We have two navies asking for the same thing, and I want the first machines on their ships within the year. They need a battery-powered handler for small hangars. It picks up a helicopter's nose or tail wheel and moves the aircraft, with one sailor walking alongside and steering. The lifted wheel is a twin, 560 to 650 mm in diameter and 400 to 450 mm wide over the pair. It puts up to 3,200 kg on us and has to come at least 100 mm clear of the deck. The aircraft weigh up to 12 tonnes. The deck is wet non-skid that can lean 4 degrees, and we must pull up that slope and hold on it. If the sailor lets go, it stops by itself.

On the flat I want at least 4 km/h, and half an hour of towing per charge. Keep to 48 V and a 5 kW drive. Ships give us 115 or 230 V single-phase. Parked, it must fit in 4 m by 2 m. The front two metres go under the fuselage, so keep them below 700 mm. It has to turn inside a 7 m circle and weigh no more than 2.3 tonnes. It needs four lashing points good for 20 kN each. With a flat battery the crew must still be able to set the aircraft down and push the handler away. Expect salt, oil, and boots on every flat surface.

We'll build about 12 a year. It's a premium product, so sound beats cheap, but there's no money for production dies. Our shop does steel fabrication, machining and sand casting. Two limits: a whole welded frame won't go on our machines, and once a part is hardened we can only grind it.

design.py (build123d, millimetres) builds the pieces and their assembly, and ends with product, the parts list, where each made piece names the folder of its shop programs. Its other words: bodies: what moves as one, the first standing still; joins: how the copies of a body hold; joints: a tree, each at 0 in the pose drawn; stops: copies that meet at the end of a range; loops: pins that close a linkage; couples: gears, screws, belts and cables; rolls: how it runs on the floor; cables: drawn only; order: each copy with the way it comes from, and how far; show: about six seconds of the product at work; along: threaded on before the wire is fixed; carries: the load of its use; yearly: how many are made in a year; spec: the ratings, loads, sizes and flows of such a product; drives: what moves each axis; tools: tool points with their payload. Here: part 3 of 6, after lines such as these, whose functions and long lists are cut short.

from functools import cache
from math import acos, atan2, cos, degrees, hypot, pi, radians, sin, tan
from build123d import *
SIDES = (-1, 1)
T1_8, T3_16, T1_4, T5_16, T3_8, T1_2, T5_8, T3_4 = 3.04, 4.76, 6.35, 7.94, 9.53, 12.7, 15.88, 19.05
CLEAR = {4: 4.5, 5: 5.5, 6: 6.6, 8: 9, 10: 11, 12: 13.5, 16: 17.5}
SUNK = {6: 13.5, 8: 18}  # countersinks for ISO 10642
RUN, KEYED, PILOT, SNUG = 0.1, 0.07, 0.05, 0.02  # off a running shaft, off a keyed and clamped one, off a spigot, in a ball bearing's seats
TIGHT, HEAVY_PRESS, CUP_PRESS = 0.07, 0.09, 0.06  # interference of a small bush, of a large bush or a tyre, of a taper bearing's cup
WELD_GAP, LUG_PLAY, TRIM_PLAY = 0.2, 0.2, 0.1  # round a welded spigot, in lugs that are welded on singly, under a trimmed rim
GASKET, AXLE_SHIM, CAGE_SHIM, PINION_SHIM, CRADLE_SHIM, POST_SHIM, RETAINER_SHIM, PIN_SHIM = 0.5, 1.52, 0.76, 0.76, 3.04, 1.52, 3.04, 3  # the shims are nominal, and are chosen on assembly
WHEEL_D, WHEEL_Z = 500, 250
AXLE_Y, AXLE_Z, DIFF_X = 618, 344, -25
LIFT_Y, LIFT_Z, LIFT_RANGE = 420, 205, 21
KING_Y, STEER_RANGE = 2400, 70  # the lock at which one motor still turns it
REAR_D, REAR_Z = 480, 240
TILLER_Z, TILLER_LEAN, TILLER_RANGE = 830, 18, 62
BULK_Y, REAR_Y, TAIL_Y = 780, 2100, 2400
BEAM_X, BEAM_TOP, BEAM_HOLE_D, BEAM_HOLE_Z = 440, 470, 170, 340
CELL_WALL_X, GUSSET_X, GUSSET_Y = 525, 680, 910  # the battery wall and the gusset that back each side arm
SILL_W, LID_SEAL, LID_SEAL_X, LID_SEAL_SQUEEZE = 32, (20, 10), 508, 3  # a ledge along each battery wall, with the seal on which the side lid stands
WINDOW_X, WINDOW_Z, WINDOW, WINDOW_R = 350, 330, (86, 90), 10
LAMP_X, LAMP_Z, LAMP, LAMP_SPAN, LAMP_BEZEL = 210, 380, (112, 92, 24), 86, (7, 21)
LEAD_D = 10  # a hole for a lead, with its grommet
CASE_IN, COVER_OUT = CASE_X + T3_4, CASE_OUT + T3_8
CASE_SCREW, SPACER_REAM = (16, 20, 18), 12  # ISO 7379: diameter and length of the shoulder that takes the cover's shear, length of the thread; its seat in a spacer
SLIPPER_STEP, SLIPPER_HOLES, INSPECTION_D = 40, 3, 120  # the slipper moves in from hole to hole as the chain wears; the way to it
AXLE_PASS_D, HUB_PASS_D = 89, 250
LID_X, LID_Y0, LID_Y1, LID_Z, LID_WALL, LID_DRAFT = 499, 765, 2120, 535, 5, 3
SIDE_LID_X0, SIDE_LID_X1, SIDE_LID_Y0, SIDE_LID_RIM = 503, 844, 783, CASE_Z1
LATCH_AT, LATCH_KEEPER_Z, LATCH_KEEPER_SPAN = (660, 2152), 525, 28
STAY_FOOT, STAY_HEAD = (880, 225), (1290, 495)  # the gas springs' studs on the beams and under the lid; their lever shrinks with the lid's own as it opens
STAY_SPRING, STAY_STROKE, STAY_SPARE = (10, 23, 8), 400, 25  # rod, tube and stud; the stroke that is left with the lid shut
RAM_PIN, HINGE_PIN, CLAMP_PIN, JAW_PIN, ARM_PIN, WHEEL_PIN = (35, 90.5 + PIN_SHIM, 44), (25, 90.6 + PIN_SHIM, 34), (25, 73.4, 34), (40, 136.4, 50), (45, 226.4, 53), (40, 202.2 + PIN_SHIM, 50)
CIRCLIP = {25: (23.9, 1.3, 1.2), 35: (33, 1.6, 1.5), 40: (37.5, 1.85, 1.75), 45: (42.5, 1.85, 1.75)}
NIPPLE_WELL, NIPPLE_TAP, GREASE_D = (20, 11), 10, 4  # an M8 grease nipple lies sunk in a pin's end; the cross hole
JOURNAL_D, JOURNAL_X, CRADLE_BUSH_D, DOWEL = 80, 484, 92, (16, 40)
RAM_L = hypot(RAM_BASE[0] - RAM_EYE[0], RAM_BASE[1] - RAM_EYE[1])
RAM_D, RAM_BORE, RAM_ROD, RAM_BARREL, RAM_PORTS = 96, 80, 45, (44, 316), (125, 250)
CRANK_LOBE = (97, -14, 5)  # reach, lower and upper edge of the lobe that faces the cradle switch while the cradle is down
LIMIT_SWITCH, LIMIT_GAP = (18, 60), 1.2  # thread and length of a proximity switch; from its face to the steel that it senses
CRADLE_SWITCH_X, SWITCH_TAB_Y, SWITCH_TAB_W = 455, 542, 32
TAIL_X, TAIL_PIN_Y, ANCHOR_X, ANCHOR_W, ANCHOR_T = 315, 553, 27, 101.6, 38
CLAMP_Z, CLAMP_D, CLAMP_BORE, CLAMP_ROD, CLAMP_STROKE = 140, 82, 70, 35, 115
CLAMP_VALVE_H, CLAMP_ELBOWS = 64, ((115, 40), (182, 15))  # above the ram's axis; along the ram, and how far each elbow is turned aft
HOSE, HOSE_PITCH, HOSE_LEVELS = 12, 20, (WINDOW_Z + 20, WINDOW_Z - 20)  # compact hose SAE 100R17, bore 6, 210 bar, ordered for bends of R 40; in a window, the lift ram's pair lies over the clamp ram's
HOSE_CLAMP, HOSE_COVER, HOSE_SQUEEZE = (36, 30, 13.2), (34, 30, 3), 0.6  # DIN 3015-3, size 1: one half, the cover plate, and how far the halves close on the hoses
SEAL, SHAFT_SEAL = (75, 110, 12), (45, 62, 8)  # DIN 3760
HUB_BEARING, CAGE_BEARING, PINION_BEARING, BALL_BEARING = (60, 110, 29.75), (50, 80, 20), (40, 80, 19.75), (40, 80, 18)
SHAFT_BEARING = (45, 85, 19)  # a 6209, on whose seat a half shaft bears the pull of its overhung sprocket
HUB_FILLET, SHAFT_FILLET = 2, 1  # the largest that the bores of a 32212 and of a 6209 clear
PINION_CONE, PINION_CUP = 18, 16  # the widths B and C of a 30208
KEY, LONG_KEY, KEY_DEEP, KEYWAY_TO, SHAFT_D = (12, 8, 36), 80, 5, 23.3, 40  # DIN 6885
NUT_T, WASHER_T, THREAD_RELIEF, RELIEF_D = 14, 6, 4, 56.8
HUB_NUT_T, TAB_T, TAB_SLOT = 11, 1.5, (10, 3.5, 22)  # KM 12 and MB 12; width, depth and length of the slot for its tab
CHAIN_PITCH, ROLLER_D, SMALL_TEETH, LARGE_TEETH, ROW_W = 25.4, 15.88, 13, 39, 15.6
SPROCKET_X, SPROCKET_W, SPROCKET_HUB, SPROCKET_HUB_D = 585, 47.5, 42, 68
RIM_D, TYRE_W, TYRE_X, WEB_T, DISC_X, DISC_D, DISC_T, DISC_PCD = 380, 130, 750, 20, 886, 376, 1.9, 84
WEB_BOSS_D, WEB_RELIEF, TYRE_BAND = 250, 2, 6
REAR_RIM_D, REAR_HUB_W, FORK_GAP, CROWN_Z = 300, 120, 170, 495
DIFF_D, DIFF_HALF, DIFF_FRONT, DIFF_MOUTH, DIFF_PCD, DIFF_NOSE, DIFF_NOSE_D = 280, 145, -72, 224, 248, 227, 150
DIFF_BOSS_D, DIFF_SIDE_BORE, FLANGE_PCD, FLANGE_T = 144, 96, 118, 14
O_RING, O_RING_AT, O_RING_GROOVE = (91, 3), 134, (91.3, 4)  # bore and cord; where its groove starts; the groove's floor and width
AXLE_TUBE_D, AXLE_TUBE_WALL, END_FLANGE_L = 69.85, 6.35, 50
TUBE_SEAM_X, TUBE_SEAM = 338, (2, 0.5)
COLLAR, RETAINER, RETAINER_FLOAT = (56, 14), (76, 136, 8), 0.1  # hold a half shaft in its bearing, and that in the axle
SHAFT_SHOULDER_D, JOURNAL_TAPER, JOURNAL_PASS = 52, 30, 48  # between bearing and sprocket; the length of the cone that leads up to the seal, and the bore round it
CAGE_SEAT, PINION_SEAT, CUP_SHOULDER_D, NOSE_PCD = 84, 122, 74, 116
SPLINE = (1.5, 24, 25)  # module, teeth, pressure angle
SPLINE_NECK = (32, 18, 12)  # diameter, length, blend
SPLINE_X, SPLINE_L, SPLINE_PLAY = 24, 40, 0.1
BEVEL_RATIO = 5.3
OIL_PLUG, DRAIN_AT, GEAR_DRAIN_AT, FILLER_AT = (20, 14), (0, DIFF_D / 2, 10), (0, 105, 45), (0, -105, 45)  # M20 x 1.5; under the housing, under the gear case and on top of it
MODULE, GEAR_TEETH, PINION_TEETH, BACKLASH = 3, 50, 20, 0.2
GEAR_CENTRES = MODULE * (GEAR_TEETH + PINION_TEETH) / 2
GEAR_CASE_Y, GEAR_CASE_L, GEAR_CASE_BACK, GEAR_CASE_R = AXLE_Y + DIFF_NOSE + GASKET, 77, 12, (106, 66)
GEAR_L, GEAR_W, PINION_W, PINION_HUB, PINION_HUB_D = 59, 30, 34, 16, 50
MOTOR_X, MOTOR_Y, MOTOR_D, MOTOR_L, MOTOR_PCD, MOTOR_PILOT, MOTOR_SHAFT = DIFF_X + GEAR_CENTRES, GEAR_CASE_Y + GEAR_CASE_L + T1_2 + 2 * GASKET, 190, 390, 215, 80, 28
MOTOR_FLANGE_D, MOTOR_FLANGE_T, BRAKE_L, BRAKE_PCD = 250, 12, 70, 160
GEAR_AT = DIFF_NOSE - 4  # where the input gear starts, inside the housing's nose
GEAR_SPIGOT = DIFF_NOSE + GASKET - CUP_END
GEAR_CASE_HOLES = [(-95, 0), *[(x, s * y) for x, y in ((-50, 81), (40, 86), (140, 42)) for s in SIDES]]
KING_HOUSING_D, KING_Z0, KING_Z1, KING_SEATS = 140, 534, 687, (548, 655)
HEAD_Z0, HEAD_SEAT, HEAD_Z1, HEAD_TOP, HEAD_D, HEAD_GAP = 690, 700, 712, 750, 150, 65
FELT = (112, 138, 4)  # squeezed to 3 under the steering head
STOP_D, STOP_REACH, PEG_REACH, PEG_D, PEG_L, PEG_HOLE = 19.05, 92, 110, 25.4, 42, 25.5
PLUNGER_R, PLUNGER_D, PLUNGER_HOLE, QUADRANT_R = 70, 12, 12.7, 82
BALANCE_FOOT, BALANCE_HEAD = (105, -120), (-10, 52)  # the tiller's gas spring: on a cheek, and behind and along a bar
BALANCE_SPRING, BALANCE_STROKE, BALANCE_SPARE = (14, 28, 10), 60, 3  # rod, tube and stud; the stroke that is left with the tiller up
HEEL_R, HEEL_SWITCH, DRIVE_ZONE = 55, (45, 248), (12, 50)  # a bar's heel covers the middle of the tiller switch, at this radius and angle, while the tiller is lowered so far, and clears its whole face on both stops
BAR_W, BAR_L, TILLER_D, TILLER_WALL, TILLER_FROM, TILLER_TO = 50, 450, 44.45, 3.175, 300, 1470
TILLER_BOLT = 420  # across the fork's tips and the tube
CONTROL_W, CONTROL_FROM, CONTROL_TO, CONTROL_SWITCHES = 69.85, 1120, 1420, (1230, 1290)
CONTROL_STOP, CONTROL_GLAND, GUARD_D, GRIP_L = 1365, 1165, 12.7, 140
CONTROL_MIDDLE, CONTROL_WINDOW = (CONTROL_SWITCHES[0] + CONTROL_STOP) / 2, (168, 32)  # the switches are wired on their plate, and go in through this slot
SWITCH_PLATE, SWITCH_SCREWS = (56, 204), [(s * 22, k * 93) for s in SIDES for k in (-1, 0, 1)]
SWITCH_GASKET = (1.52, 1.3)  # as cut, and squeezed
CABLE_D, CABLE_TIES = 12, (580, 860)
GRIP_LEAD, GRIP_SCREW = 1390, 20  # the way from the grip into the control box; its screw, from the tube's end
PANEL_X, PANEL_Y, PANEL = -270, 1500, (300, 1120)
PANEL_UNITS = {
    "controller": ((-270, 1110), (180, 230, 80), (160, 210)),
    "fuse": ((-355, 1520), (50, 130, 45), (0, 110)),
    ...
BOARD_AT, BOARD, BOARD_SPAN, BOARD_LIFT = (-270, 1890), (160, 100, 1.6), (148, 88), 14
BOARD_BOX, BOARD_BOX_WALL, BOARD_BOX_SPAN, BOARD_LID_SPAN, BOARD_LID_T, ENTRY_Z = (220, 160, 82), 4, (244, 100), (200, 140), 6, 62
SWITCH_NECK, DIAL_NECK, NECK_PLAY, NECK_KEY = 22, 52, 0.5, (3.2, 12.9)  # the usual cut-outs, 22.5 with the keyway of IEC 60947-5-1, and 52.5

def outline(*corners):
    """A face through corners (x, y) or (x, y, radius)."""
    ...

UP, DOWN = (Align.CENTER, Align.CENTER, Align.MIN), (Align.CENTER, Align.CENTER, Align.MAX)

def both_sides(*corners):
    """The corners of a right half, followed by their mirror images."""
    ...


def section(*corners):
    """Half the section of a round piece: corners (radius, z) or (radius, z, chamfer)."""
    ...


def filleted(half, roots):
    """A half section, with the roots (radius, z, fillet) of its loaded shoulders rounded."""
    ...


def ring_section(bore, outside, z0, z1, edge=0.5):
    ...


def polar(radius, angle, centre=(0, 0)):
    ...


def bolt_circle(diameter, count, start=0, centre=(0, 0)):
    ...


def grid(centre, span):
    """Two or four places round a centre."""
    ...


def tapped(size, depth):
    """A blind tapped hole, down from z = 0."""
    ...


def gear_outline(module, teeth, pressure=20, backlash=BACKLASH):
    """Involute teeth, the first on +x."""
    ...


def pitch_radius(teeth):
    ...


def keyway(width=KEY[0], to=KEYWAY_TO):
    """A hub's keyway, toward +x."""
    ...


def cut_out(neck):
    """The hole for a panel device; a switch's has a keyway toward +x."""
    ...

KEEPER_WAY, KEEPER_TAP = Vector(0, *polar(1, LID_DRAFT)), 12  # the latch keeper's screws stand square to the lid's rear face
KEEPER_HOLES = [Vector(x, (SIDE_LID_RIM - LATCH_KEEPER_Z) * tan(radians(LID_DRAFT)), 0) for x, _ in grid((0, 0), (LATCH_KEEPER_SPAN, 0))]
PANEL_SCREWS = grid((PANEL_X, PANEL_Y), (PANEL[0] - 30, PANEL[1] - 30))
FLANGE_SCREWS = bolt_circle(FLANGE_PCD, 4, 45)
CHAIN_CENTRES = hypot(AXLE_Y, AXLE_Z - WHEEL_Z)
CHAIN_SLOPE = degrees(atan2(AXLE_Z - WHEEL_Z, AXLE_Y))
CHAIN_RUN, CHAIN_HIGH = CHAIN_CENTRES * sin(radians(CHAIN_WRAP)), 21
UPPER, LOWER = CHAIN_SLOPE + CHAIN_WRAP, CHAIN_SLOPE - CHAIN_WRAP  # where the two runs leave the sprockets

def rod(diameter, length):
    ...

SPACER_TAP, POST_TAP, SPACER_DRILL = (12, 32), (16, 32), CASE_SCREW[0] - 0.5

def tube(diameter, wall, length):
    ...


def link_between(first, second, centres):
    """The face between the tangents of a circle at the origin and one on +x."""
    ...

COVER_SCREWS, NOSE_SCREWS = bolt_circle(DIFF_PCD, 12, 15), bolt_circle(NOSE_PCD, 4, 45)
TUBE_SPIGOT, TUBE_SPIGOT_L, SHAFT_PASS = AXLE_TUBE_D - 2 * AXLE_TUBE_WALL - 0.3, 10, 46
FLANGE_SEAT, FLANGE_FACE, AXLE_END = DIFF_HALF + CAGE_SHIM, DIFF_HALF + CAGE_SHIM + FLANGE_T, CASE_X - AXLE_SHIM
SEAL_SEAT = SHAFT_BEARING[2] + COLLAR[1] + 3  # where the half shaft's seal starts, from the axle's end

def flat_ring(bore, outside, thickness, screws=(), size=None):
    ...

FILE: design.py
def make_nose_gasket():
    return flat_ring(PINION_BEARING[1] + 1, DIFF_NOSE_D, GASKET, NOSE_SCREWS, 10)


def make_inner_flange():
    """Carries one bearing of the differential; z is the distance from the housing's middle."""
    seat, pilot, face = (CAGE_BEARING[1] - CUP_PRESS) / 2, (DIFF_SIDE_BORE - PILOT) / 2, FLANGE_FACE
    shoulder, end, (floor, wide) = CAGE_SEAT + CAGE_BEARING[2], face + TUBE_SPIGOT_L, O_RING_GROOVE
    groove = [(pilot, O_RING_AT), (floor / 2, O_RING_AT), (floor / 2, O_RING_AT + wide), (pilot, O_RING_AT + wide)]
    with BuildPart() as flange:
        revolve(section((seat, CAGE_SEAT, 1), (pilot, CAGE_SEAT, 1), *groove, (pilot, FLANGE_SEAT), (DIFF_BOSS_D / 2, FLANGE_SEAT, 0.5), (DIFF_BOSS_D / 2, face, 1), (TUBE_SPIGOT / 2, face),
                        (TUBE_SPIGOT / 2, end, 1), (SHAFT_PASS / 2, end), (SHAFT_PASS / 2, shoulder + 3), (35, shoulder + 3), (35, shoulder), (seat, shoulder)), Axis.Z)
        with Locations(*FLANGE_SCREWS):
            Hole(CLEAR[12] / 2)
    return flange.part


def make_outer_flange():
    """Carries the half shaft's bearing and oil seal; z runs inward from the axle's end."""
    seat, end, shoulder = SHAFT_BEARING[1] / 2, END_FLANGE_L + TUBE_SPIGOT_L, SHAFT_BEARING[2]
    seal, back, waist = SHAFT_SEAL[1] / 2, SEAL_SEAT + SHAFT_SEAL[2], RETAINER[0] / 2
    with BuildPart() as flange:
        revolve(section((seat, 0, 1), (DIFF_BOSS_D / 2, 0, 0.5), (DIFF_BOSS_D / 2, FLANGE_T, 1), (47, FLANGE_T), (47, END_FLANGE_L, 3), (TUBE_SPIGOT / 2, END_FLANGE_L),
                        (TUBE_SPIGOT / 2, end, 1), (JOURNAL_PASS / 2, end), (JOURNAL_PASS / 2, back), (seal, back), (seal, SEAL_SEAT, 0.8), (waist, SEAL_SEAT), (waist, shoulder), (seat, shoulder)), Axis.Z)
        with Locations(*FLANGE_SCREWS):
            Hole(CLEAR[12] / 2)
    return flange.part


def axle_tube_length(side):
    return AXLE_END - END_FLANGE_L - (side * DIFF_X + FLANGE_FACE)


def tube_seam(side):
    return TUBE_SEAM_X - side * DIFF_X - FLANGE_FACE


def axle_tube(side):
    wide, deep = TUBE_SEAM
    with BuildPart() as piece:
        add(tube(AXLE_TUBE_D, AXLE_TUBE_WALL, axle_tube_length(side)))
        with Locations((0, 0, tube_seam(side))):
            add(flat_ring(AXLE_TUBE_D - 2 * deep, AXLE_TUBE_D + 2, wide), mode=Mode.SUBTRACT)
    return piece.part


def make_left_axle_tube():
    return axle_tube(-1)


def make_right_axle_tube():
    return axle_tube(1)


SHAFT_END, SHAFT_TAP, KEY_MIDDLE = SPROCKET_X + SPROCKET_W - 1, (12, 28), SPROCKET_X + (SPROCKET_W - SPROCKET_HUB) / 2
SHAFT_ROOTS = [(SHAFT_BEARING[0] / 2 + 0.005, AXLE_END, SHAFT_FILLET), ((SHAFT_D - KEYED) / 2, SPROCKET_X - SPROCKET_HUB, SHAFT_FILLET)]  # where the seats of bearing and sprocket end


def key_seat(middle, length=KEY[2]):
    """The closed slot for a key, on +x of a shaft."""
    with BuildPart() as slot:
        with BuildSketch(Plane.YZ.offset(SHAFT_D / 2 - KEY_DEEP)):
            with Locations((0, middle)):
                SlotOverall(length, KEY[0], rotation=90)
        extrude(amount=KEY[1])
    return slot.part


def spline_start(side):
    return side * DIFF_X + SPLINE_X


def half_shaft_section(side):
    start, tip, (neck, run_out, blend) = spline_start(side), SPLINE[0] * (SPLINE[1] + 2) / 2, SPLINE_NECK
    end = start + SPLINE_L
    (bearing_seat, _, _), (seat, collar, _) = SHAFT_ROOTS
    journal, shoulder = AXLE_END - SEAL_SEAT - SHAFT_SEAL[2] - 3, SHAFT_SHOULDER_D / 2
    half = section((0, start), (tip, start, 1.5), (tip, end), (neck / 2, end), (neck / 2, end + run_out), (tip, end + run_out + blend), (tip, journal - JOURNAL_TAPER),
                   (bearing_seat, journal), (bearing_seat, AXLE_END), (shoulder, AXLE_END), (shoulder, collar, 0.5), (seat, collar), (seat, SHAFT_END, 1), (0, SHAFT_END))
    return filleted(half, SHAFT_ROOTS)


def half_shaft(side):
    with BuildPart() as shaft:
        revolve(half_shaft_section(side), Axis.Z)
        with BuildSketch(Plane.XY.offset(spline_start(side))):
            Circle(SHAFT_D)
            add(gear_outline(*SPLINE, SPLINE_PLAY), mode=Mode.SUBTRACT)
        extrude(amount=SPLINE_L, mode=Mode.SUBTRACT)
        add(key_seat(KEY_MIDDLE, LONG_KEY), mode=Mode.SUBTRACT)
        with Locations((0, 0, SHAFT_END)):
            add(tapped(*SHAFT_TAP), mode=Mode.SUBTRACT)
    return shaft.part


def make_left_half_shaft():
    return half_shaft(-1)


def make_right_half_shaft():
    return half_shaft(1)


def make_shaft_collar():
    """Shrunk on to a half shaft, behind its bearing."""
    with BuildPart() as collar:
        revolve(ring_section(SHAFT_BEARING[0] - CUP_PRESS, COLLAR[0], 0, COLLAR[1]), Axis.Z)
    return collar.part


def make_bearing_retainer():
    """Its spigot reaches through the case plate to the outer ring of the half shaft's bearing."""
    (bore, outside, thick), nose, spigot = RETAINER, AXLE_END + RETAINER_FLOAT - CASE_IN - RETAINER_SHIM, SHAFT_BEARING[1] / 2
    with BuildPart() as retainer:
        revolve(section((bore / 2, nose, 0.5), (spigot, nose, 0.5), (spigot, 0), (outside / 2, 0, 0.5), (outside / 2, thick, 1), (bore / 2, thick, 1)), Axis.Z)
        with Locations(*bolt_circle(FLANGE_PCD, 4)):
            Hole(CLEAR[8] / 2)
    return retainer.part


def make_retainer_shim():
    """Chosen once the axle is shimmed, by the measured depth of the bearing under the case plate's face; it sets the half shaft's float"""
    return flat_ring(AXLE_PASS_D, RETAINER[1], RETAINER_SHIM, bolt_circle(FLANGE_PCD, 4), 8)


PINION_REAR = GEAR_AT - PINION_BEARING[2]  # where the pinion's rear bearing starts


def make_bearing_spacer():
    with BuildPart() as spacer:
        revolve(ring_section(70, PINION_BEARING[1] - 0.2, PINION_SEAT + PINION_BEARING[2], PINION_REAR, 1), Axis.Z)
    return spacer.part


def make_cone_spacer():
    """The end screw clamps the pinion's two cones against it"""
    with BuildPart() as spacer:
        revolve(ring_section(PINION_BEARING[0] + 0.2, 50, PINION_SEAT + PINION_CONE, GEAR_AT - PINION_CONE - PINION_SHIM, 1), Axis.Z)
    return spacer.part


def make_pinion_shim():
    """One behind the pinion's head sets its depth of mesh, one at the cone spacer the bearings' preload"""
    return flat_ring(PINION_BEARING[0] + 0.3, 50, PINION_SHIM)


# ---------------------------------------------------------------- input gear

def twin_circles(first, second, centres=GEAR_CENTRES):
    with BuildSketch() as sketch:
        Circle(first)
        with Locations((centres, 0)):
            Circle(second)
        add(link_between(first, second, centres))
    return sketch.sketch.face()


GEAR_CASE_TAP, GEAR_CASE_WALL, GEAR_PASS_D = (8, 16), 22, CUP_SHOULDER_D
MOTOR_SCREWS = bolt_circle(MOTOR_PCD, 4, 0, (GEAR_CENTRES, 0))


def gear_case_casting(stock=0):
    with BuildPart() as case:
        rim = GEAR_CASE_L + stock
        extrude(Pos(0, 0, rim) * twin_circles(*GEAR_CASE_R), -rim - stock, taper=1.5)
        extrude(Pos(0, 0, rim) * twin_circles(*[r - GEAR_CASE_WALL + 1 for r in GEAR_CASE_R]), GEAR_CASE_BACK - rim, taper=1.5, mode=Mode.SUBTRACT)
    return case.part


def make_gear_case():
    with BuildPart() as case:
        add(gear_case_casting())
        Cylinder((PINION_BEARING[1] - PILOT) / 2, GEAR_SPIGOT, align=DOWN)
        Hole(GEAR_PASS_D / 2)
        with Locations(*NOSE_SCREWS):
            Hole(CLEAR[10] / 2)
        with Locations(*[(x, y, GEAR_CASE_L) for x, y in GEAR_CASE_HOLES]):
            add(tapped(*GEAR_CASE_TAP), mode=Mode.SUBTRACT)
        with Locations(Plane(FILLER_AT, z_dir=(0, -1, 0)), Plane(GEAR_DRAIN_AT, z_dir=(0, 1, 0))):
            Hole(OIL_PLUG[0] / 2, 30)
    return case.part


def make_motor_plate():
    with BuildPart() as plate:
        extrude(twin_circles(GEAR_CASE_R[0] + 2, MOTOR_PCD / 2 + 18), T1_2)
        with Locations((GEAR_CENTRES, 0)):
            Hole(MOTOR_PILOT / 2)
        with Locations(*MOTOR_SCREWS):
            Hole(12 / 2)
        with Locations(*[(x, y, T1_2) for x, y in GEAR_CASE_HOLES]):
            CounterSinkHole(CLEAR[8] / 2, SUNK[8] / 2, counter_sink_angle=90)
    return plate.part


def make_plate_gasket():
    with BuildPart() as gasket:
        with BuildSketch():
            add(twin_circles(*GEAR_CASE_R))
            add(twin_circles(*[r - GEAR_CASE_WALL + 1 for r in GEAR_CASE_R]), mode=Mode.SUBTRACT)
            with Locations(*GEAR_CASE_HOLES):
                Circle(CLEAR[8] / 2, mode=Mode.SUBTRACT)
        extrude(amount=GASKET)
    return gasket.part


def make_motor_gasket():
    return flat_ring(MOTOR_PILOT + 1, MOTOR_FLANGE_D, GASKET, bolt_circle(MOTOR_PCD, 4), 12)


def gear_section():
    tip = MODULE * (GEAR_TEETH + 2) / 2
    return section((SHAFT_D / 2, 0, 1), (27, 0, 0.5), (27, 20), (32, 25), (32, GEAR_L - GEAR_W), (tip, GEAR_L - GEAR_W, 1), (tip, GEAR_L, 1), (SHAFT_D / 2, GEAR_L, 1))


def make_input_gear():
    with BuildPart() as gear:
        revolve(gear_section(), Axis.Z)
        extrude(gear_outline(MODULE, GEAR_TEETH), GEAR_L, mode=Mode.INTERSECT)
        extrude(keyway(), GEAR_L, mode=Mode.SUBTRACT)
    return gear.part


MOTOR_KEY = (8, 17.3)  # DIN 6885 keyway for a shaft of 28


def pinion_section():
    tip = MODULE * (PINION_TEETH + 2) / 2
    return section((MOTOR_SHAFT / 2, 0, 1), (tip, 0, 1), (tip, PINION_W, 1), (PINION_HUB_D / 2, PINION_W), (PINION_HUB_D / 2, PINION_W + PINION_HUB, 1), (MOTOR_SHAFT / 2, PINION_W + PINION_HUB, 1))


def make_motor_pinion():
    with BuildPart() as pinion:
        revolve(pinion_section(), Axis.Z)
        extrude(gear_outline(MODULE, PINION_TEETH), PINION_W + PINION_HUB, mode=Mode.INTERSECT)
        extrude(keyway(*MOTOR_KEY), PINION_W + PINION_HUB, mode=Mode.SUBTRACT)
        with Locations(Plane((0, PINION_HUB_D / 2, PINION_W + PINION_HUB / 2), z_dir=(0, 1, 0))):
            Hole(8 / 2, 20)
    return pinion.part


# ---------------------------------------------------------------- steering and tiller

KING_TOP, KING_KEY, KING_COLLAR = HEAD_TOP - 1, (HEAD_SEAT + HEAD_TOP) / 2, SEAL[0]


def kingpin_section():
    seat, end, thread = HUB_BEARING[0] / 2, (SHAFT_D - KEYED) / 2, KING_SEATS[1] + HUB_BEARING[2] - 2
    return section((0, CROWN_Z + 8), (KING_COLLAR / 2, CROWN_Z + 8, 1), (KING_COLLAR / 2, KING_SEATS[0], 1), (seat, KING_SEATS[0]), (seat, thread - THREAD_RELIEF),
                   (RELIEF_D / 2, thread - THREAD_RELIEF), (RELIEF_D / 2, thread), (seat, thread), (seat, HEAD_SEAT, 1.6), (end, HEAD_SEAT), (end, KING_TOP, 1), (0, KING_TOP))


def make_kingpin():
    with BuildPart() as kingpin:
        revolve(kingpin_section(), Axis.Z)
        add(key_seat(KING_KEY), mode=Mode.SUBTRACT)
        with Locations((0, 0, KING_TOP)):
            add(tapped(*SHAFT_TAP), mode=Mode.SUBTRACT)
    return kingpin.part


def make_felt_ring():
    return flat_ring(*FELT)


def make_fork_crown():
    with BuildPart() as crown:
        with BuildSketch():
            RectangleRounded(FORK_GAP + 2 * T5_8 + 16, 136, 10)
            Circle((KING_COLLAR + WELD_GAP) / 2, mode=Mode.SUBTRACT)
        extrude(amount=T3_4)
    return crown.part


def make_fork_leg():
    top = CROWN_Z - REAR_Z
    with BuildPart() as leg:
        extrude(outline(*both_sides((42, -45, 38), (60, top))), T5_8)
        Hole(WHEEL_PIN[0] / 2)
    return leg.part


def head_section():
    boss = (HEAD_GAP - 1) / 2
    return section((SHAFT_D / 2, HEAD_SEAT, 1), (48, HEAD_SEAT), (48, HEAD_Z0), (HEAD_D / 2, HEAD_Z0, 1), (HEAD_D / 2, HEAD_Z1, 2), (boss, HEAD_Z1), (boss, HEAD_TOP, 1), (SHAFT_D / 2, HEAD_TOP, 1))


def make_steering_head():
    with BuildPart() as head:
        revolve(head_section(), Axis.Z)
        extrude(keyway(), HEAD_TOP, mode=Mode.SUBTRACT)
    return head.part


def on_tiller(behind, along, lean=TILLER_LEAN):
    """A point of the tiller as (y, z) from its hinge."""
    return polar(along, 90 - lean, polar(behind, -lean))


STOP_PIN = on_tiller(-(BAR_W + HINGE_PIN[0] - RUN) / 2, STOP_REACH)  # the upper stop comes out, so that a straight driver reaches the kingpin's screw
STOP_BAR = on_tiller((BAR_W + STOP_D) / 2, STOP_REACH, TILLER_LEAN + TILLER_RANGE)
PLUNGER_AT, TILLER_SWITCH_AT = on_tiller(0, PLUNGER_R), on_tiller(*polar(*HEEL_SWITCH))


def make_head_cheek():
    """The hinge is the origin. The horn carries the upper stop, the tail the lower one; the tail's foot meets the steering pegs."""
    sole, foot = HEAD_Z1 - TILLER_Z, HEAD_Z0 + 2 - TILLER_Z
    with BuildPart() as cheek:
        extrude(outline((-56, sole), (74, sole), (74, foot), (124, foot, 6), (124, 8, 22), (62, 18, 25), (24, 124, 20), (-28, 124, 20), (-48, 20, 80)), T1_2)
        with Locations((0, 0), STOP_PIN):
            Hole(HINGE_PIN[0] / 2)
        with Locations(PLUNGER_AT):
            Hole(20 / 2)
        with Locations(STOP_BAR):
            Hole((STOP_D + WELD_GAP) / 2)
        with Locations(BALANCE_FOOT):
            Hole(BALANCE_SPRING[2] / 2)
        with Locations(TILLER_SWITCH_AT):
            Hole(LIMIT_SWITCH[0] / 2)
    return cheek.part


def make_stop_bar():
    return rod(STOP_D, HEAD_GAP + 2 * T1_2)


def make_tiller_bar():
    """The plunger rides on its quadrant while the tiller is down, and drops into the hole as it comes up."""
    end, heel = polar(QUADRANT_R, 90 + TILLER_RANGE + 10), [polar(HEEL_R, HEEL_SWITCH[1] + angle) for angle in DRIVE_ZONE]
    with BuildPart() as bar:
        with BuildSketch():
            with BuildLine():
                RadiusArc((0, QUADRANT_R), end, -QUADRANT_R)
                Polyline(end, (-BAR_W / 2, 0), (0, 0), (0, QUADRANT_R))
            make_face()
            with BuildLine():
                RadiusArc(*heel, -HEEL_R)
                Polyline(heel[1], (0, 0), heel[0])
            make_face()
            add(outline(*both_sides((BAR_W / 2, -BAR_W / 2, 23), (BAR_W / 2, BAR_L - 60, 60), (12, BAR_L, 8))))
        extrude(amount=T3_8)
        Hole((HINGE_PIN[0] + 0.5) / 2)
        with Locations((0, PLUNGER_R)):
            Hole(PLUNGER_HOLE / 2)
        with Locations(BALANCE_HEAD):
            Hole(BALANCE_SPRING[2] / 2)
        with Locations((0, TILLER_BOLT)):
            Hole(CLEAR[10] / 2)
    return bar.part


def make_tiller_tube():
    with BuildPart() as piece:
        add(tube(TILLER_D, TILLER_WALL, TILLER_TO - TILLER_FROM))
        with Locations(Plane((0, TILLER_D / 2, GRIP_LEAD - TILLER_FROM), z_dir=(0, 1, 0))):
            Hole(LEAD_D / 2, 10)
        with Locations(Plane((TILLER_D / 2, 0, TILLER_TO - TILLER_FROM - GRIP_SCREW), z_dir=(1, 0, 0))):
            Hole(CLEAR[5] / 2, 10)
        with Locations(Plane((TILLER_D / 2, 0, TILLER_BOLT - TILLER_FROM), z_dir=(1, 0, 0))):
            Hole(CLEAR[10] / 2, TILLER_D + 1)
    return piece.part


CONTROL_Y, CONTROL_R = (TILLER_D + CONTROL_W) / 2, 8


def make_control_box():
    with BuildPart() as box:
        with BuildSketch(Plane.XY.offset(CONTROL_FROM)):
            RectangleRounded(CONTROL_W, CONTROL_W, CONTROL_R)
            RectangleRounded(CONTROL_W - 2 * T3_16, CONTROL_W - 2 * T3_16, CONTROL_R - T3_16, mode=Mode.SUBTRACT)
        extrude(amount=CONTROL_TO - CONTROL_FROM)
        with BuildSketch(Plane.YZ.offset(CONTROL_W / 2)):
            with Locations((0, CONTROL_MIDDLE)):
                SlotOverall(*CONTROL_WINDOW, rotation=90)
        extrude(amount=-10, mode=Mode.SUBTRACT)
        with Locations(*[Plane((CONTROL_W / 2, y, CONTROL_MIDDLE + z), z_dir=(1, 0, 0)) for y, z in SWITCH_SCREWS]):
            Hole(4 / 2, 10)
        with Locations(Plane((-CONTROL_W / 2, 0, CONTROL_GLAND), z_dir=(-1, 0, 0))):
            Hole(20 / 2, 10)
        with Locations(Plane((0, -CONTROL_W / 2, GRIP_LEAD), z_dir=(0, -1, 0))):
            Hole(LEAD_D / 2, 10)
    return box.part


def make_switch_plate():
    with BuildPart() as plate:
        with BuildSketch():
            RectangleRounded(*SWITCH_PLATE, 6)
            for along in (*CONTROL_SWITCHES, CONTROL_STOP):
                add(Pos(0, along - CONTROL_MIDDLE) * cut_out(SWITCH_NECK), mode=Mode.SUBTRACT)
        extrude(amount=T1_8)
        with Locations(*SWITCH_SCREWS):
            Hole(CLEAR[4] / 2)
    return plate.part


def make_switch_gasket():
    with BuildPart() as gasket:
        with BuildSketch():
            RectangleRounded(*SWITCH_PLATE, 6)
            SlotOverall(*CONTROL_WINDOW, rotation=90, mode=Mode.SUBTRACT)
        extrude(amount=SWITCH_GASKET[0])
        with Locations(*SWITCH_SCREWS):
            Hole(CLEAR[4] / 2)
    return gasket.part


GUARD_START, GUARD_LEGS, GUARD_BENDS, GUARD_R = 1330, (105, 70, 75), (20, -75), 32


def make_grip_guard():
    """A bent rod, from the origin along +z."""
    with BuildPart() as guard:
        with BuildLine(Plane.YZ):
            at, heading = (0, 0), 90
            for leg, turn in zip(GUARD_LEGS, (*GUARD_BENDS, 0)):
                end = polar(leg, heading, at)
                Line(at, end)
                if turn:
                    way = 90 if turn > 0 else -90
                    centre = polar(GUARD_R, heading - way, end)
                    at = polar(GUARD_R, heading + way - turn, centre)
                    ThreePointArc(end, polar(GUARD_R, heading + way - turn / 2, centre), at)
                    heading -= turn
        with BuildSketch():
            Circle(GUARD_D / 2)
        sweep()
    return guard.part


# ---------------------------------------------------------------- electrics

UNIT_SCREWS = [*[place for middle, size, span in PANEL_UNITS.values() for place in grid(middle, span)], *grid(BOARD_AT, BOARD_BOX_SPAN)]
BOARD_SCREWS = grid(BOARD_AT, BOARD_SPAN)


def make_electrics_panel():
    """It also spreads the controller's heat into the floor."""
    with BuildPart() as panel:
        with BuildSketch():
            with Locations((PANEL_X, PANEL_Y)):
                RectangleRounded(*PANEL, 10)
        extrude(amount=T3_8)
        for places, size in ((PANEL_SCREWS, CLEAR[8]), (UNIT_SCREWS, 6)):
            with Locations(*places):
                Hole(size / 2)
    return panel.part


def make_interlock_board():
    with BuildPart() as board:
        with BuildSketch():
            Rectangle(*BOARD[:2])
        extrude(amount=BOARD[2])
        with Locations(*grid((0, 0), BOARD_SPAN)):
            Hole(4.3 / 2)
    return board.part


# ---------------------------------------------------------------- bought parts, drawn simply

HEAD = {4: (7, 3), 6: (10, 5), 8: (13, 6), 10: (16, 8), 12: (18, 10), 16: (24, 14)}  # ISO 4762: head and key
HEXAGON = {8: (13, 5.3), 10: (16, 6.4), 16: (24, 10)}  # ISO 4017: across flats, height
LOCK_NUT = {5: (8, 4.7, 6.2), 8: (13, 6.8, 9.2), 10: (16, 8.4, 11.4)}  # ISO 7040: across flats, height of the hexagon and of the whole


def hexagon(across_flats, z=0):
    with BuildSketch(Plane.XY.offset(z)) as sketch:
        RegularPolygon(across_flats / 2, 6, major_radius=False)
    return sketch.sketch


def turned(*corners):
    with BuildPart() as part:
        revolve(section(*corners), Axis.Z)
    return part.part


def socket_screw(size, length, head, key):
    """A shank under a head, which is given by its half section, with a hexagon socket."""
    top = head[-1][1]
    with BuildPart() as screw:
        revolve(section((0, -length), (size / 2, -length, 0.6), *head, (0, top)), Axis.Z)
        extrude(hexagon(key, top), -0.45 * size, mode=Mode.SUBTRACT)
    return screw.part


def cap_screw(size, length):
    head, key = HEAD[size]
    return socket_screw(size, length, [(size / 2, 0), (head / 2, 0), (head / 2, size, size / 12)], key)


def make_case_screw():
    shoulder, long, thread_l = CASE_SCREW
    radius = (shoulder - SNUG) / 2
    return socket_screw(SPACER_TAP[0], long + thread_l, [(SPACER_TAP[0] / 2, -long), (radius, -long, 0.5), (radius, 0), (12, 0), (12, 11, 1)], 8)


def sunk_screw(size, length):
    head = 2.24 * size
    return socket_screw(size, length, [(size / 2, (size - head) / 2), (head / 2, 0)], HEAD[size][1] - 1)


def button_screw(size, length, head, high):
    return socket_screw(size, length, [(size / 2, 0), (head / 2, 0), (head / 2, 0.2 * high), (0.42 * head, 0.62 * high), (0.22 * head, high)], round(0.62 * size))


def hex_bolt(size, length):
    with BuildPart() as bolt:
        revolve(section((0, -length), (size / 2, -length, 0.6), (size / 2, 0), (0, 0)), Axis.Z)
        extrude(hexagon(HEXAGON[size][0]), HEXAGON[size][1])
    return bolt.part


def headless_screw(size, length):
    with BuildPart() as screw:
        revolve(section((0, -length), (size / 2, -length, 1), (size / 2, 0), (0, 0)), Axis.Z)
        extrude(hexagon(size / 2), -0.4 * length, mode=Mode.SUBTRACT)
    return screw.part


def lock_nut(size):
    flats, height, overall = LOCK_NUT[size]
    with BuildPart() as nut:
        extrude(hexagon(flats), height)
        Cylinder(flats / 2 - 0.5, overall, align=UP)
        Hole(size / 2)
    return nut.part


def make_dowel():
    diameter, length = DOWEL
    return turned((0, 0), (diameter / 2, 0, 1.6), (diameter / 2, length, 1.6), (0, length))


def make_o_ring():
    with BuildPart() as ring:
        Torus(sum(O_RING) / 2, O_RING[1] / 2)
    return ring.part


def make_knob_screw():
    return socket_screw(16, 35, [(8, 0), (24, 0), (24, 6, 2), (11, 10, 2), (11, 28, 2), (19, 30), (19, 42, 4)], 10)


def circlip(diameter):
    groove, _, thick = CIRCLIP[diameter]
    with BuildPart() as clip:
        with BuildSketch():
            Circle(groove / 2 + 2.5 + diameter / 14)
            Circle(groove / 2, mode=Mode.SUBTRACT)
            with Locations((groove / 2, 0)):
                Rectangle(20, 3, mode=Mode.SUBTRACT)
        extrude(amount=-thick)
    return clip.part


def shim_rings(diameter):
    """A pack that is made up to fill the room under a pin's circlip; it is drawn as one ring"""
    return flat_ring(diameter + 0.1, diameter + 10, PIN_SHIM)


def parallel_key(length):
    with BuildPart() as key:
        with BuildSketch(Plane.YZ.offset(SHAFT_D / 2 - KEY_DEEP)):
            SlotOverall(length, KEY[0], rotation=90)
        extrude(amount=KEY[1])
    return key.part


def make_locknut(thick=NUT_T):
    with BuildPart() as nut:
        revolve(section((30, 0), (36.5, 0), (40, 3.5), (40, thick), (30, thick)), Axis.Z)
        with PolarLocations(40, 4):
            Box(6, 7, 3 * thick, mode=Mode.SUBTRACT)
    return nut.part


def make_tab_washer():
    """One tab lies in the stub axle's slot, one is bent into the nut; its other teeth are left undrawn"""
    with BuildPart() as washer:
        add(flat_ring(60.1, 73, TAB_T))
        with Locations((27.5, 0)):
            Box(4, 8, TAB_T, align=(Align.MIN, Align.CENTER, Align.MIN))
        extrude(Plane.XZ * outline((-35, 0), (-39, 0), (-39, 8), (-37.5, 8), (-37.5, TAB_T), (-35, TAB_T)), 3, both=True)
    return washer.part


def make_nipple():
    with BuildPart() as nipple:
        revolve(section((0, -5.5), (4, -5.5, 0.6), (4, 0), (2.3, 3), (2.3, 5), (3.25, 6.5), (3.25, 8), (2.2, 9.5), (0, 9.5)), Axis.Z)
        extrude(hexagon(9), 3)
    return nipple.part


def make_pin_cap():
    plug = NIPPLE_WELL[0] / 2 + 0.04  # its ribs are left undrawn
    return turned((plug - 1.5, -8), (plug, -8, 0.5), (plug, 0), (17, 0), (17, 3, 1), (0, 3), (0, 0), (plug - 1.5, 0))


def bearing_rings(bore, outside, width, cone=None, cup=None, corner=0.5):
    """Inner ring, and outer ring in one with its balls or taper rollers, simplified; cone and cup are the rings' own widths, where a stack depends on them."""
    race, top, foot = bore / 2 + 0.17 * (outside - bore), cone or width, width - (cup or width)
    inner = turned((bore / 2, 0, corner), (race, 0), (race, 3), (race - 2, 3), (race - 2, top - 3), (race, top - 3), (race, top), (bore / 2, top, corner))
    cage = outside / 2 - 0.14 * (outside - bore)
    outer = turned((race + 0.05, 0.5), (cage, 0.5), (cage, foot), (outside / 2, foot, 0.5), (outside / 2, width, 0.5), (cage, width), (cage, top - 0.5), (race + 0.05, top - 0.5),
                   (race + 0.05, top - 3.03), (race - 1.95, top - 3.03), (race - 1.95, 3.03), (race + 0.05, 3.03))
    return inner, outer


def lip_seal(bore, outside, width):
    """As sold: the lip is smaller than its shaft, and the rim larger than its seat."""
    lip, rim = bore / 2 - 0.4, outside / 2 + 0.15
    return turned((lip, width / 2), (lip + 4, 0), (rim, 0), (rim, width, 0.5), (rim - 3, width), (rim - 3, 3), (lip + 5, 3), (lip, width - 2))


def tyre_band(rim):
    """The shallow steel channel that a tyre comes moulded into; as sold its bore is 0.5 under the rim, and it is drawn 0.09 under"""
    edge, floor = TYRE_W / 2, rim / 2 + TYRE_BAND
    half = [((rim - HEAVY_PRESS) / 2, edge, 1), (floor + 4, edge), (floor + 4, edge - 4), (floor, edge - 4)]
    return turned(*half, *[(c[0], -c[1], *c[2:]) for c in reversed(half)])


def tyre(diameter, rim, width, shoulder, grooves=()):
    foot = rim / 2 + TYRE_BAND
    with BuildPart() as part:
        with BuildSketch(Plane.XZ):
            add(outline((foot, -width / 2), (diameter / 2, 4 - width / 2, shoulder), (diameter / 2, width / 2 - 4, shoulder), (foot, width / 2)))
            for z in grooves:
                with Locations((diameter / 2, z)):
                    Rectangle(10, 5, mode=Mode.SUBTRACT)
        revolve(axis=Axis.Z)
        add(tyre_band(rim), mode=Mode.SUBTRACT)
    return part.part


@cache
def chain_rollers():
    """Where the rollers lie, as (y, z), and the angle of a gap of the small sprocket."""
    large, small = pitch_radius(LARGE_TEETH), pitch_radius(SMALL_TEETH)
    step, small_step = 360 / LARGE_TEETH, 360 / SMALL_TEETH
    wrap = [k * step for k in range(LARGE_TEETH) if UPPER <= k * step <= LOWER + 360]
    along = CHAIN_PITCH * (1 - (wrap[0] - UPPER) / step)
    rollers = [polar(large, a, (0, WHEEL_Z)) for a in wrap]
    while along < CHAIN_RUN:
        rollers.append(polar(along, UPPER - 90, polar(large, UPPER, (0, WHEEL_Z))))
        along += CHAIN_PITCH
    angle = gap = UPPER - (along - CHAIN_RUN) / CHAIN_PITCH * small_step
    while angle > LOWER:
        rollers.append(polar(small, angle, (AXLE_Y, AXLE_Z)))
        angle -= small_step
    first = CHAIN_PITCH * (1 - (LOWER + 360 - wrap[-1]) / step)
    last = CHAIN_RUN - (LOWER - angle) / small_step * CHAIN_PITCH
    links = round((last - first) / CHAIN_PITCH)
    rollers += [polar(first + (last - first) * k / links, LOWER + 90, polar(large, LOWER, (0, WHEEL_Z))) for k in range(links + 1)]
    return rollers, gap

def make_chain():
    """Its link plates are drawn as three unbroken bands"""
    loop = lambda by: Pos(0, WHEEL_Z) * Rot(0, 0, CHAIN_SLOPE) * twin_circles(pitch_radius(LARGE_TEETH) + by, pitch_radius(SMALL_TEETH) + by, CHAIN_CENTRES)
    plates = loop(CHAIN_HIGH / 2) - loop(-CHAIN_HIGH / 2)
    with BuildPart() as chain:
        for start, thick in ((-32, 7.5), (-7.4, 14.8), (24.5, 7.5)):
            extrude(Pos(0, 0, start) * plates, thick, dir=(0, 0, 1))
        with Locations(*chain_rollers()[0]):
            Cylinder(ROLLER_D / 2 - 0.1, 56)
    return chain.part


def make_differential():
    """Cage and crown wheel, along z; the bevel teeth and the planet gears are left undrawn"""
    face = lambda r: -r / BEVEL_RATIO - 0.5
    end, journal, spider = CAGE_SEAT + CAGE_BEARING[2], (CAGE_BEARING[0] + CUP_PRESS) / 2, SPLINE_X - 2.1
    return turned((20.5, -end), (journal, -end, 1), (journal, -CAGE_SEAT), (30, -CAGE_SEAT), (30, -78), (58, -60), (58, -44), (95, -44, 2), (95, face(95)), (66, face(66)), (58, -22),
                  (58, 55), (30, 78), (30, CAGE_SEAT), (journal, CAGE_SEAT), (journal, end, 1), (20.5, end), (20.5, 66), (35, 66),
                  (35, spider), (0, spider), (0, -spider), (35, -spider), (35, -66), (20.5, -66))


def make_side_gear():
    with BuildPart() as gear:
        revolve(section((0, SPLINE_X - 2), (24, SPLINE_X - 2), (34.95, SPLINE_X + 12), (34.95, 65.9), (0, 65.9)), Axis.Z)
        extrude(gear_outline(*SPLINE, 0).scale(1.004), 70, mode=Mode.SUBTRACT)
    return gear.part


PINION_END, PINION_KEY = GEAR_AT + GEAR_L - 1, DIFF_NOSE + GEAR_L / 2


def make_bevel_pinion():
    with BuildPart() as pinion:
        revolve(section((0, 66), (66 / BEVEL_RATIO, 66), (95 / BEVEL_RATIO, 95), (95 / BEVEL_RATIO, 100), (26, 104), (26, PINION_SEAT - PINION_SHIM), (SHAFT_D / 2, PINION_SEAT - PINION_SHIM),
                        (SHAFT_D / 2, PINION_END, 1), (0, PINION_END)), Axis.Z)
        add(key_seat(PINION_KEY), mode=Mode.SUBTRACT)
        with Locations((0, 0, PINION_END)):
            add(tapped(*SHAFT_TAP), mode=Mode.SUBTRACT)
    return pinion.part


MOTOR_TIP = AXLE_Y + GEAR_AT + GEAR_L + 2 - PINION_W - MOTOR_Y  # the shaft's end, from the flange
BRAKE_HUB, BRAKE_HUB_D = (MOTOR_L + 5, MOTOR_L + 40), 56


def make_motor():
    """Flange face at z = 0, terminals toward -y."""
    radius = MOTOR_D / 2
    with BuildPart() as motor:
        revolve(section((18, -4), ((MOTOR_PILOT - PILOT) / 2, -4, 1), ((MOTOR_PILOT - PILOT) / 2, 0), (MOTOR_FLANGE_D / 2, 0), (MOTOR_FLANGE_D / 2, MOTOR_FLANGE_T, 1),
                        (radius, MOTOR_FLANGE_T), (radius, MOTOR_L, 4), (18, MOTOR_L), (18, MOTOR_L - 40), (56, MOTOR_L - 40), (56, 30), (18, 30)), Axis.Z)
        with Locations((0, -radius, MOTOR_L - 70)):
            Box(130, 50, 60)
        with Locations(*bolt_circle(MOTOR_PCD, 4)):
            Hole(CLEAR[12] / 2, MOTOR_FLANGE_T + 1)
        with Locations(*[(x, y, MOTOR_L) for x, y in bolt_circle(BRAKE_PCD, 3, 90)]):
            add(tapped(8, 16), mode=Mode.SUBTRACT)
    return motor.part


def make_motor_rotor():
    with BuildPart() as rotor:
        revolve(section((0, MOTOR_TIP), (MOTOR_SHAFT / 2, MOTOR_TIP, 1), (MOTOR_SHAFT / 2, MOTOR_TIP + PINION_W + PINION_HUB), (17.95, MOTOR_TIP + PINION_W + PINION_HUB), (17.95, 30.1),
                        (55, 30.1), (55, MOTOR_L - 40.1), (17.95, MOTOR_L - 40.1), (17.95, BRAKE_HUB[0]), (MOTOR_SHAFT / 2, BRAKE_HUB[0]),
                        (MOTOR_SHAFT / 2, BRAKE_HUB[1], 1), (0, BRAKE_HUB[1])), Axis.Z)
        for start, length in ((MOTOR_TIP + 4, 40), (BRAKE_HUB[0] + 3, 28)):  # its two keys
            extrude(Pos(0, 0, start) * keyway(MOTOR_KEY[0], MOTOR_KEY[1] - 0.3), length)
    return rotor.part


def make_brake():
    with BuildPart() as brake:
        revolve(section((BRAKE_HUB_D / 2 + 0.1, 0), (MOTOR_D / 2 - 2, 0), (MOTOR_D / 2 - 2, BRAKE_L - 18, 2), (50, BRAKE_L - 18), (50, BRAKE_L, 3), (0, BRAKE_L), (0, 40.3),
                        (BRAKE_HUB_D / 2 + 0.1, 40.3)), Axis.Z)
        with Locations(*bolt_circle(BRAKE_PCD, 3, 90)):
            Hole(CLEAR[8] / 2)
    return brake.part


def make_brake_hub():
    with BuildPart() as hub:
        revolve(ring_section(MOTOR_SHAFT + KEYED, BRAKE_HUB_D, *BRAKE_HUB), Axis.Z)
        extrude(keyway(*MOTOR_KEY), BRAKE_HUB[1], mode=Mode.SUBTRACT)
    return hub.part


RAM_EYE_R, RAM_EYE_W, RAM_NECK, ROD_STUD = 34, 50, 50, (30, 26)


def ram_eye(toward):
    """An eye at the origin with its pin along x, and a neck along z."""
    with BuildPart() as eye:
        Cylinder(RAM_EYE_R, RAM_EYE_W, rotation=(0, 90, 0))
        chamfer(eye.edges().filter_by(GeomType.CIRCLE), 5)
        Cylinder(RAM_EYE_W / 2 - 1, RAM_NECK, align=UP if toward > 0 else DOWN)
        Cylinder(RAM_PIN[0] / 2, 2 * RAM_EYE_W, rotation=(0, 90, 0), mode=Mode.SUBTRACT)
    return eye.part


def make_lift_ram():
    """Rear eye at the origin, the rod toward +z, the ports on +x."""
    start, end = RAM_BARREL
    with BuildPart() as barrel:
        add(ram_eye(1))
        revolve(section((0, start), (RAM_D / 2, start, 14), (RAM_D / 2, end, 5), (RAM_ROD / 2 + 0.05, end), (RAM_ROD / 2 + 0.05, end - 35), (RAM_BORE / 2, end - 35),
                        (RAM_BORE / 2, 141), (0, 141)), Axis.Z)
        with Locations(*[Plane((RAM_BORE / 2 + 2, 0, z), z_dir=(1, 0, 0)) for z in RAM_PORTS]):
            Cylinder(14, 26, align=UP)
    return barrel.part


def make_lift_rod():
    piston = RAM_BARREL[1] - 37 - RAM_L
    stud, tip = ROD_STUD[0] / 2, ROD_STUD[1] - RAM_NECK
    return turned((0, piston - 40), (RAM_BORE / 2 - 0.05, piston - 40), (RAM_BORE / 2 - 0.05, piston), (RAM_ROD / 2, piston), (RAM_ROD / 2, -RAM_NECK), (stud, -RAM_NECK), (stud, tip, 1), (0, tip))


def make_rod_end():
    with BuildPart() as end:
        add(ram_eye(-1))
        with Locations(Plane((0, 0, -RAM_NECK), z_dir=(0, 0, -1))):
            Hole(ROD_STUD[0] / 2, ROD_STUD[1] + 3)
    return end.part


CLEVIS_R, CLEVIS_GAP, CLEVIS_THROATS, CLEVIS_BACK = 26, ANCHOR_T + 1, (30, 54), 12
CLEVIS_W = 73
CLAMP_GLAND, CLAMP_PISTON = 24, 26
ELBOW_THREAD, ELBOW_H, ELBOW_L = 10, 20, 60
CLAMP_L = TAIL_X - ANCHOR_X
CLAMP_BARREL = (CLEVIS_THROATS[0] + CLEVIS_BACK, CLAMP_L - CLEVIS_THROATS[1] - CLEVIS_BACK - 5)


def clevis(throat):
    """Its pin along z at the origin, its back toward +x."""
    back = throat + CLEVIS_BACK
    with BuildPart() as fork:
        extrude(outline((-CLEVIS_R, -CLEVIS_R, CLEVIS_R - 1), (back, -CLEVIS_R), (back, CLEVIS_R), (-CLEVIS_R, CLEVIS_R, CLEVIS_R - 1)), CLEVIS_W / 2, both=True)
        Box(2 * throat, 3 * CLEVIS_R, CLEVIS_GAP, mode=Mode.SUBTRACT)
        Hole(CLAMP_PIN[0] / 2)
    return fork.part


def make_clamp_ram():
    start, end = CLAMP_BARREL
    with BuildPart() as barrel:
        add(clevis(CLEVIS_THROATS[0]))
        revolve(outline((start, 0), (start, CLAMP_D / 2), (end, CLAMP_D / 2), (end, CLAMP_ROD / 2 + 0.05), (end - CLAMP_GLAND, CLAMP_ROD / 2 + 0.05),
                        (end - CLAMP_GLAND, CLAMP_BORE / 2), (start + 10, CLAMP_BORE / 2), (start + 10, 0)), Axis.X)
        with Locations((sum(along for along, _ in CLAMP_ELBOWS) / 2, 0, CLAMP_VALVE_H)):  # pilot check valve
            Box(110, 30, CLAMP_VALVE_H - CLAMP_BORE / 2 - 2, align=DOWN)
        with Locations(*[(along, 0, CLAMP_VALVE_H) for along, _ in CLAMP_ELBOWS]):
            Hole(16 / 2, ELBOW_THREAD + 4)
    return barrel.part


def make_hose_elbow():
    """With the hose's swivel and ferrule, toward +x."""
    with BuildPart() as elbow:
        revolve(section((0, -ELBOW_THREAD), (8, -ELBOW_THREAD, 1), (8, ELBOW_H + 8, 3), (0, ELBOW_H + 8)), Axis.Z)
        extrude(hexagon(22), 6)
        with Locations(Plane((0, 0, ELBOW_H), z_dir=(1, 0, 0))):
            add(turned((0, 0), (7, 0), (7, 12), (12, 12), (12, 33), (9.5, 33), (9.5, ELBOW_L, 1), (0, ELBOW_L)))
    return elbow.part


def make_clamp_rod():
    piston = CLAMP_L - CLAMP_BARREL[0] - 10.5
    with BuildPart() as plunger:
        add(clevis(CLEVIS_THROATS[1]))
        revolve(outline((CLEVIS_THROATS[1] + 1, 0), (CLEVIS_THROATS[1] + 1, CLAMP_ROD / 2), (piston - CLAMP_PISTON, CLAMP_ROD / 2), (piston - CLAMP_PISTON, CLAMP_BORE / 2 - 0.05),
                        (piston, CLAMP_BORE / 2 - 0.05), (piston, 0)), Axis.X)
    return plunger.part


STAY_L, STAY_OUT = hypot(STAY_FOOT[0] - STAY_HEAD[0], STAY_FOOT[1] - STAY_HEAD[1]), 16
GAS_NECK, GAS_FLOOR, GAS_PISTON, GAS_GUIDE = 14, 19, 10, 18  # from a gas spring's eye to its tube, and to the end of its bore; the lengths of piston and rod guide


def spring_eye(stud):
    """At the origin, its stud along x and its neck along z."""
    with BuildPart() as eye:
        Cylinder(stud + 1, stud + 2, rotation=(0, 90, 0))
        Cylinder(stud / 2 + 0.5, GAS_NECK, align=UP)
        Cylinder(stud / 2 + 0.05, 2 * stud, rotation=(0, 90, 0), mode=Mode.SUBTRACT)
    return eye.part


def spring_tube(sizes, stroke):
    (rod_d, tube_d, stud), guide = sizes, GAS_FLOOR + GAS_PISTON + stroke
    outside, bore, seal, end = tube_d / 2, tube_d / 2 - 1.5, rod_d / 2 + 0.05, guide + GAS_GUIDE
    with BuildPart() as barrel:
        add(spring_eye(stud))
        revolve(section((0, GAS_NECK), (outside, GAS_NECK, 2), (outside, end, 2), (seal, end), (seal, guide), (bore, guide), (bore, GAS_FLOOR), (0, GAS_FLOOR)), Axis.Z)
    return barrel.part


def spring_rod(sizes, length):
    rod_d, tube_d, stud = sizes
    radius, piston = rod_d / 2, tube_d / 2 - 1.55
    with BuildPart() as plunger:
        add(spring_eye(stud))
        revolve(section((0, GAS_NECK), (radius, GAS_NECK), (radius, length - GAS_PISTON), (piston, length - GAS_PISTON), (piston, length), (0, length)), Axis.Z)
    return plunger.part


def spring_stud(size, out=STAY_OUT):
    near, far = (out + way * (size / 2 + 1.15) for way in SIDES)
    with BuildPart() as stud:
        revolve(section((0, -9), (size / 2, -9, 0.6), (size / 2, far), (size / 2 + 2, far), (size / 2 + 2, far + 2, 0.5), (0, far + 2)), Axis.Z)
        extrude(hexagon(HEAD[size][0]), near)
    return stud.part


def make_stay_tube():
    """Its eye is on the lid, so that the rod points down and the oil lies at the end of the stroke."""
    return spring_tube(STAY_SPRING, STAY_STROKE)


def make_stay_rod():
    return spring_rod(STAY_SPRING, STAY_L - GAS_FLOOR - STAY_SPARE)


BALANCE_ENDS = [Vector(STAY_OUT - TILLER_D / 2, KING_Y + y, TILLER_Z + z) for y, z in (BALANCE_FOOT, on_tiller(*BALANCE_HEAD))]
BALANCE_L = (BALANCE_ENDS[1] - BALANCE_ENDS[0]).length


def make_balance_tube():
    """Its eye is on the tiller."""
    return spring_tube(BALANCE_SPRING, BALANCE_STROKE)


def make_balance_rod():
    return spring_rod(BALANCE_SPRING, BALANCE_L - GAS_FLOOR - BALANCE_STROKE + BALANCE_SPARE)


TILLER_SWITCH_REACH = HEAD_GAP / 2 + T1_2 - TILLER_D / 2 - T3_8 - LIMIT_GAP
CRADLE_SWITCH_REACH = SWITCH_TAB_Y + T3_8 - LIFT_Y - CRANK_LOBE[0] - LIMIT_GAP


def limit_switch(reach):
    """Its face lies reach below its lock nut, which is drawn in one with it"""
    size, long = LIMIT_SWITCH
    with BuildPart() as switch:
        revolve(section((0, -reach), (size / 2, -reach, 0.6), (size / 2, long - reach - 10, 1), (5, long - reach - 10), (4, long - reach), (0, long - reach)), Axis.Z)
        extrude(hexagon(24), 5)
    return switch.part


def make_lid_seal():
    """A soft D section, along z; its hollow is left undrawn"""
    wide, high = LID_SEAL
    with BuildPart() as seal:
        extrude(outline(*both_sides((wide / 2, 0), (wide / 2, high, 4))), REAR_Y - GUSSET_Y)
    return seal.part


def make_window_trim():
    with BuildPart() as trim:
        for more, length in ((5, 3), (0.4, -T5_8)):
            with BuildSketch():
                RectangleRounded(WINDOW[0] + 2 * more, WINDOW[1] + 2 * more, WINDOW_R + more)
                RectangleRounded(WINDOW[0] - 6, WINDOW[1] - 6, WINDOW_R - 3, mode=Mode.SUBTRACT)
            extrude(amount=length)
    return trim.part


def make_hose_clamp():
    """One half of a twin clamp, screwed shut; it lies under the parting, z = 0, and the hoses run along y."""
    with BuildPart() as half:
        Box(*HOSE_CLAMP, align=DOWN)
        with Locations(*[Plane((s * HOSE_PITCH / 2, 0, HOSE_SQUEEZE / 2), z_dir=(0, 1, 0)) for s in SIDES]):
            Hole(HOSE / 2)
        Hole(CLEAR[6] / 2)
    return half.part


def make_hose_clamp_cover():
    with BuildPart() as cover:
        Box(*HOSE_COVER, align=UP)
        Hole(CLEAR[6] / 2)
    return cover.part


def make_beam_trim():
    edge = BEAM_HOLE_D / 2
    return turned((edge - 3, -T3_8), (edge + 0.4, -T3_8), (edge + 0.4, 0), (edge + 5, 0), (edge + 5, 3), (edge - 3, 3))


CABLE_X = (TILLER_D + CABLE_D) / 2 + 0.2


def make_cable_tie():
    """Round the tiller's tube, and its cable on +x."""
    loop = lambda more: twin_circles(TILLER_D / 2 + more, CABLE_D / 2 + 0.2 + more, CABLE_X)
    with BuildPart() as tie:
        extrude(loop(1.4) - loop(0), 7.6)
    return tie.part


def make_lashing_ring():
    """A forged ring on a weld-on saddle, whose sole is z = 0."""
    with BuildPart() as ring:
        Box(84, 30, 14, align=UP)
        with Locations((0, 0, 38)):
            Torus(29, 8, rotation=(90, 0, 0))
    return ring.part


def make_lamp():
    with BuildPart() as lamp:
        with BuildSketch():
            RectangleRounded(*LAMP[:2], 8)
        extrude(amount=LAMP[2] - 6)
        with BuildSketch(Plane.XY.offset(LAMP[2] - 6)):
            RectangleRounded(LAMP[0] - 12, LAMP[1] - 12, 4)
        extrude(amount=6, taper=20)
        with Locations(*[(x, y, LAMP[2]) for x, y in grid((0, 0), (LAMP_SPAN, 0))]):
            CounterBoreHole(CLEAR[6] / 2, 5.5, 16)
    return lamp.part


def make_lamp_bezel():
    wide, high = LAMP_BEZEL
    with BuildPart() as bezel:
        with BuildSketch():
            RectangleRounded(LAMP[0] + 2 * wide, LAMP[1] + 2 * wide, 8 + wide)
            RectangleRounded(*LAMP[:2], 8, mode=Mode.SUBTRACT)
        extrude(amount=high)
        fillet(bezel.edges().group_by(Axis.Z)[-1], 2.5)
    return bezel.part


LATCH_Y, LATCH_BAR_D, KEEPER_TOP = LID_Y1 + 9, 12, 12  # the strap's middle; its cross bar; the top of the keeper's fork, over its screws


def make_lid_latch():
    """A rubber draw latch, about its screw, stretched until its cross bar lies in the keeper. Its steel foot bars the lid's way aft."""
    middle, front, bar = LATCH_Y - LATCH_AT[1], LID_Y1 + 1 - LATCH_AT[1], LATCH_KEEPER_Z + TRIM_PLAY + KEEPER_TOP + LATCH_BAR_D / 2 - SIDE_LID_RIM
    with BuildPart() as latch:
        extrude(Plane.YZ * outline((12, 0), (12, 6), (middle + 10, 6), (middle + 10, 16, 4), (front, 16), (front, 0)), 14, both=True)
        with Locations((0, middle)):
            Box(16, 10, bar + 30, align=UP)
        for z, diameter, length in ((bar, LATCH_BAR_D, 36), (bar + 30, 14, 56)):
            with Locations((0, middle, z)):
                Cylinder(diameter / 2, length, rotation=(0, 90, 0))
        Hole(CLEAR[6] / 2, 10)
    return latch.part


def make_latch_keeper():
    """A fork with upturned tips, on the lid's drafted rear face; the origin lies between its screws, on the lid's rear edge."""
    face = lambda z: (SIDE_LID_RIM - LATCH_KEEPER_Z - z) * tan(radians(LID_DRAFT))
    tip = LATCH_Y - LID_Y1 + LATCH_BAR_D / 2
    with BuildPart() as keeper:
        extrude(Plane.YZ * outline((face(-12), -12), (3, -12), (tip + 5, KEEPER_TOP - 8), (tip + 5, KEEPER_TOP + 6), (tip + 0.5, KEEPER_TOP + 6), (tip + 0.5, KEEPER_TOP), (face(KEEPER_TOP), KEEPER_TOP)), 21, both=True)
        with Locations((0, 2, 0)):
            Box(17, 40, 60, align=(Align.CENTER, Align.MIN, Align.CENTER), mode=Mode.SUBTRACT)
        with Locations(*[Plane(hole, z_dir=-KEEPER_WAY) for hole in KEEPER_HOLES]):
            Hole(6 / 2, KEEPER_TAP)
    return keeper.part


def make_inspection_plug():
    edge = INSPECTION_D / 2 + 0.4
    return turned((edge - 4, -T3_8), (edge, -T3_8, 1), (edge, 0), (edge + 6, 0), (edge + 6, 3, 1), (0, 3), (0, 0), (edge - 4, 0))
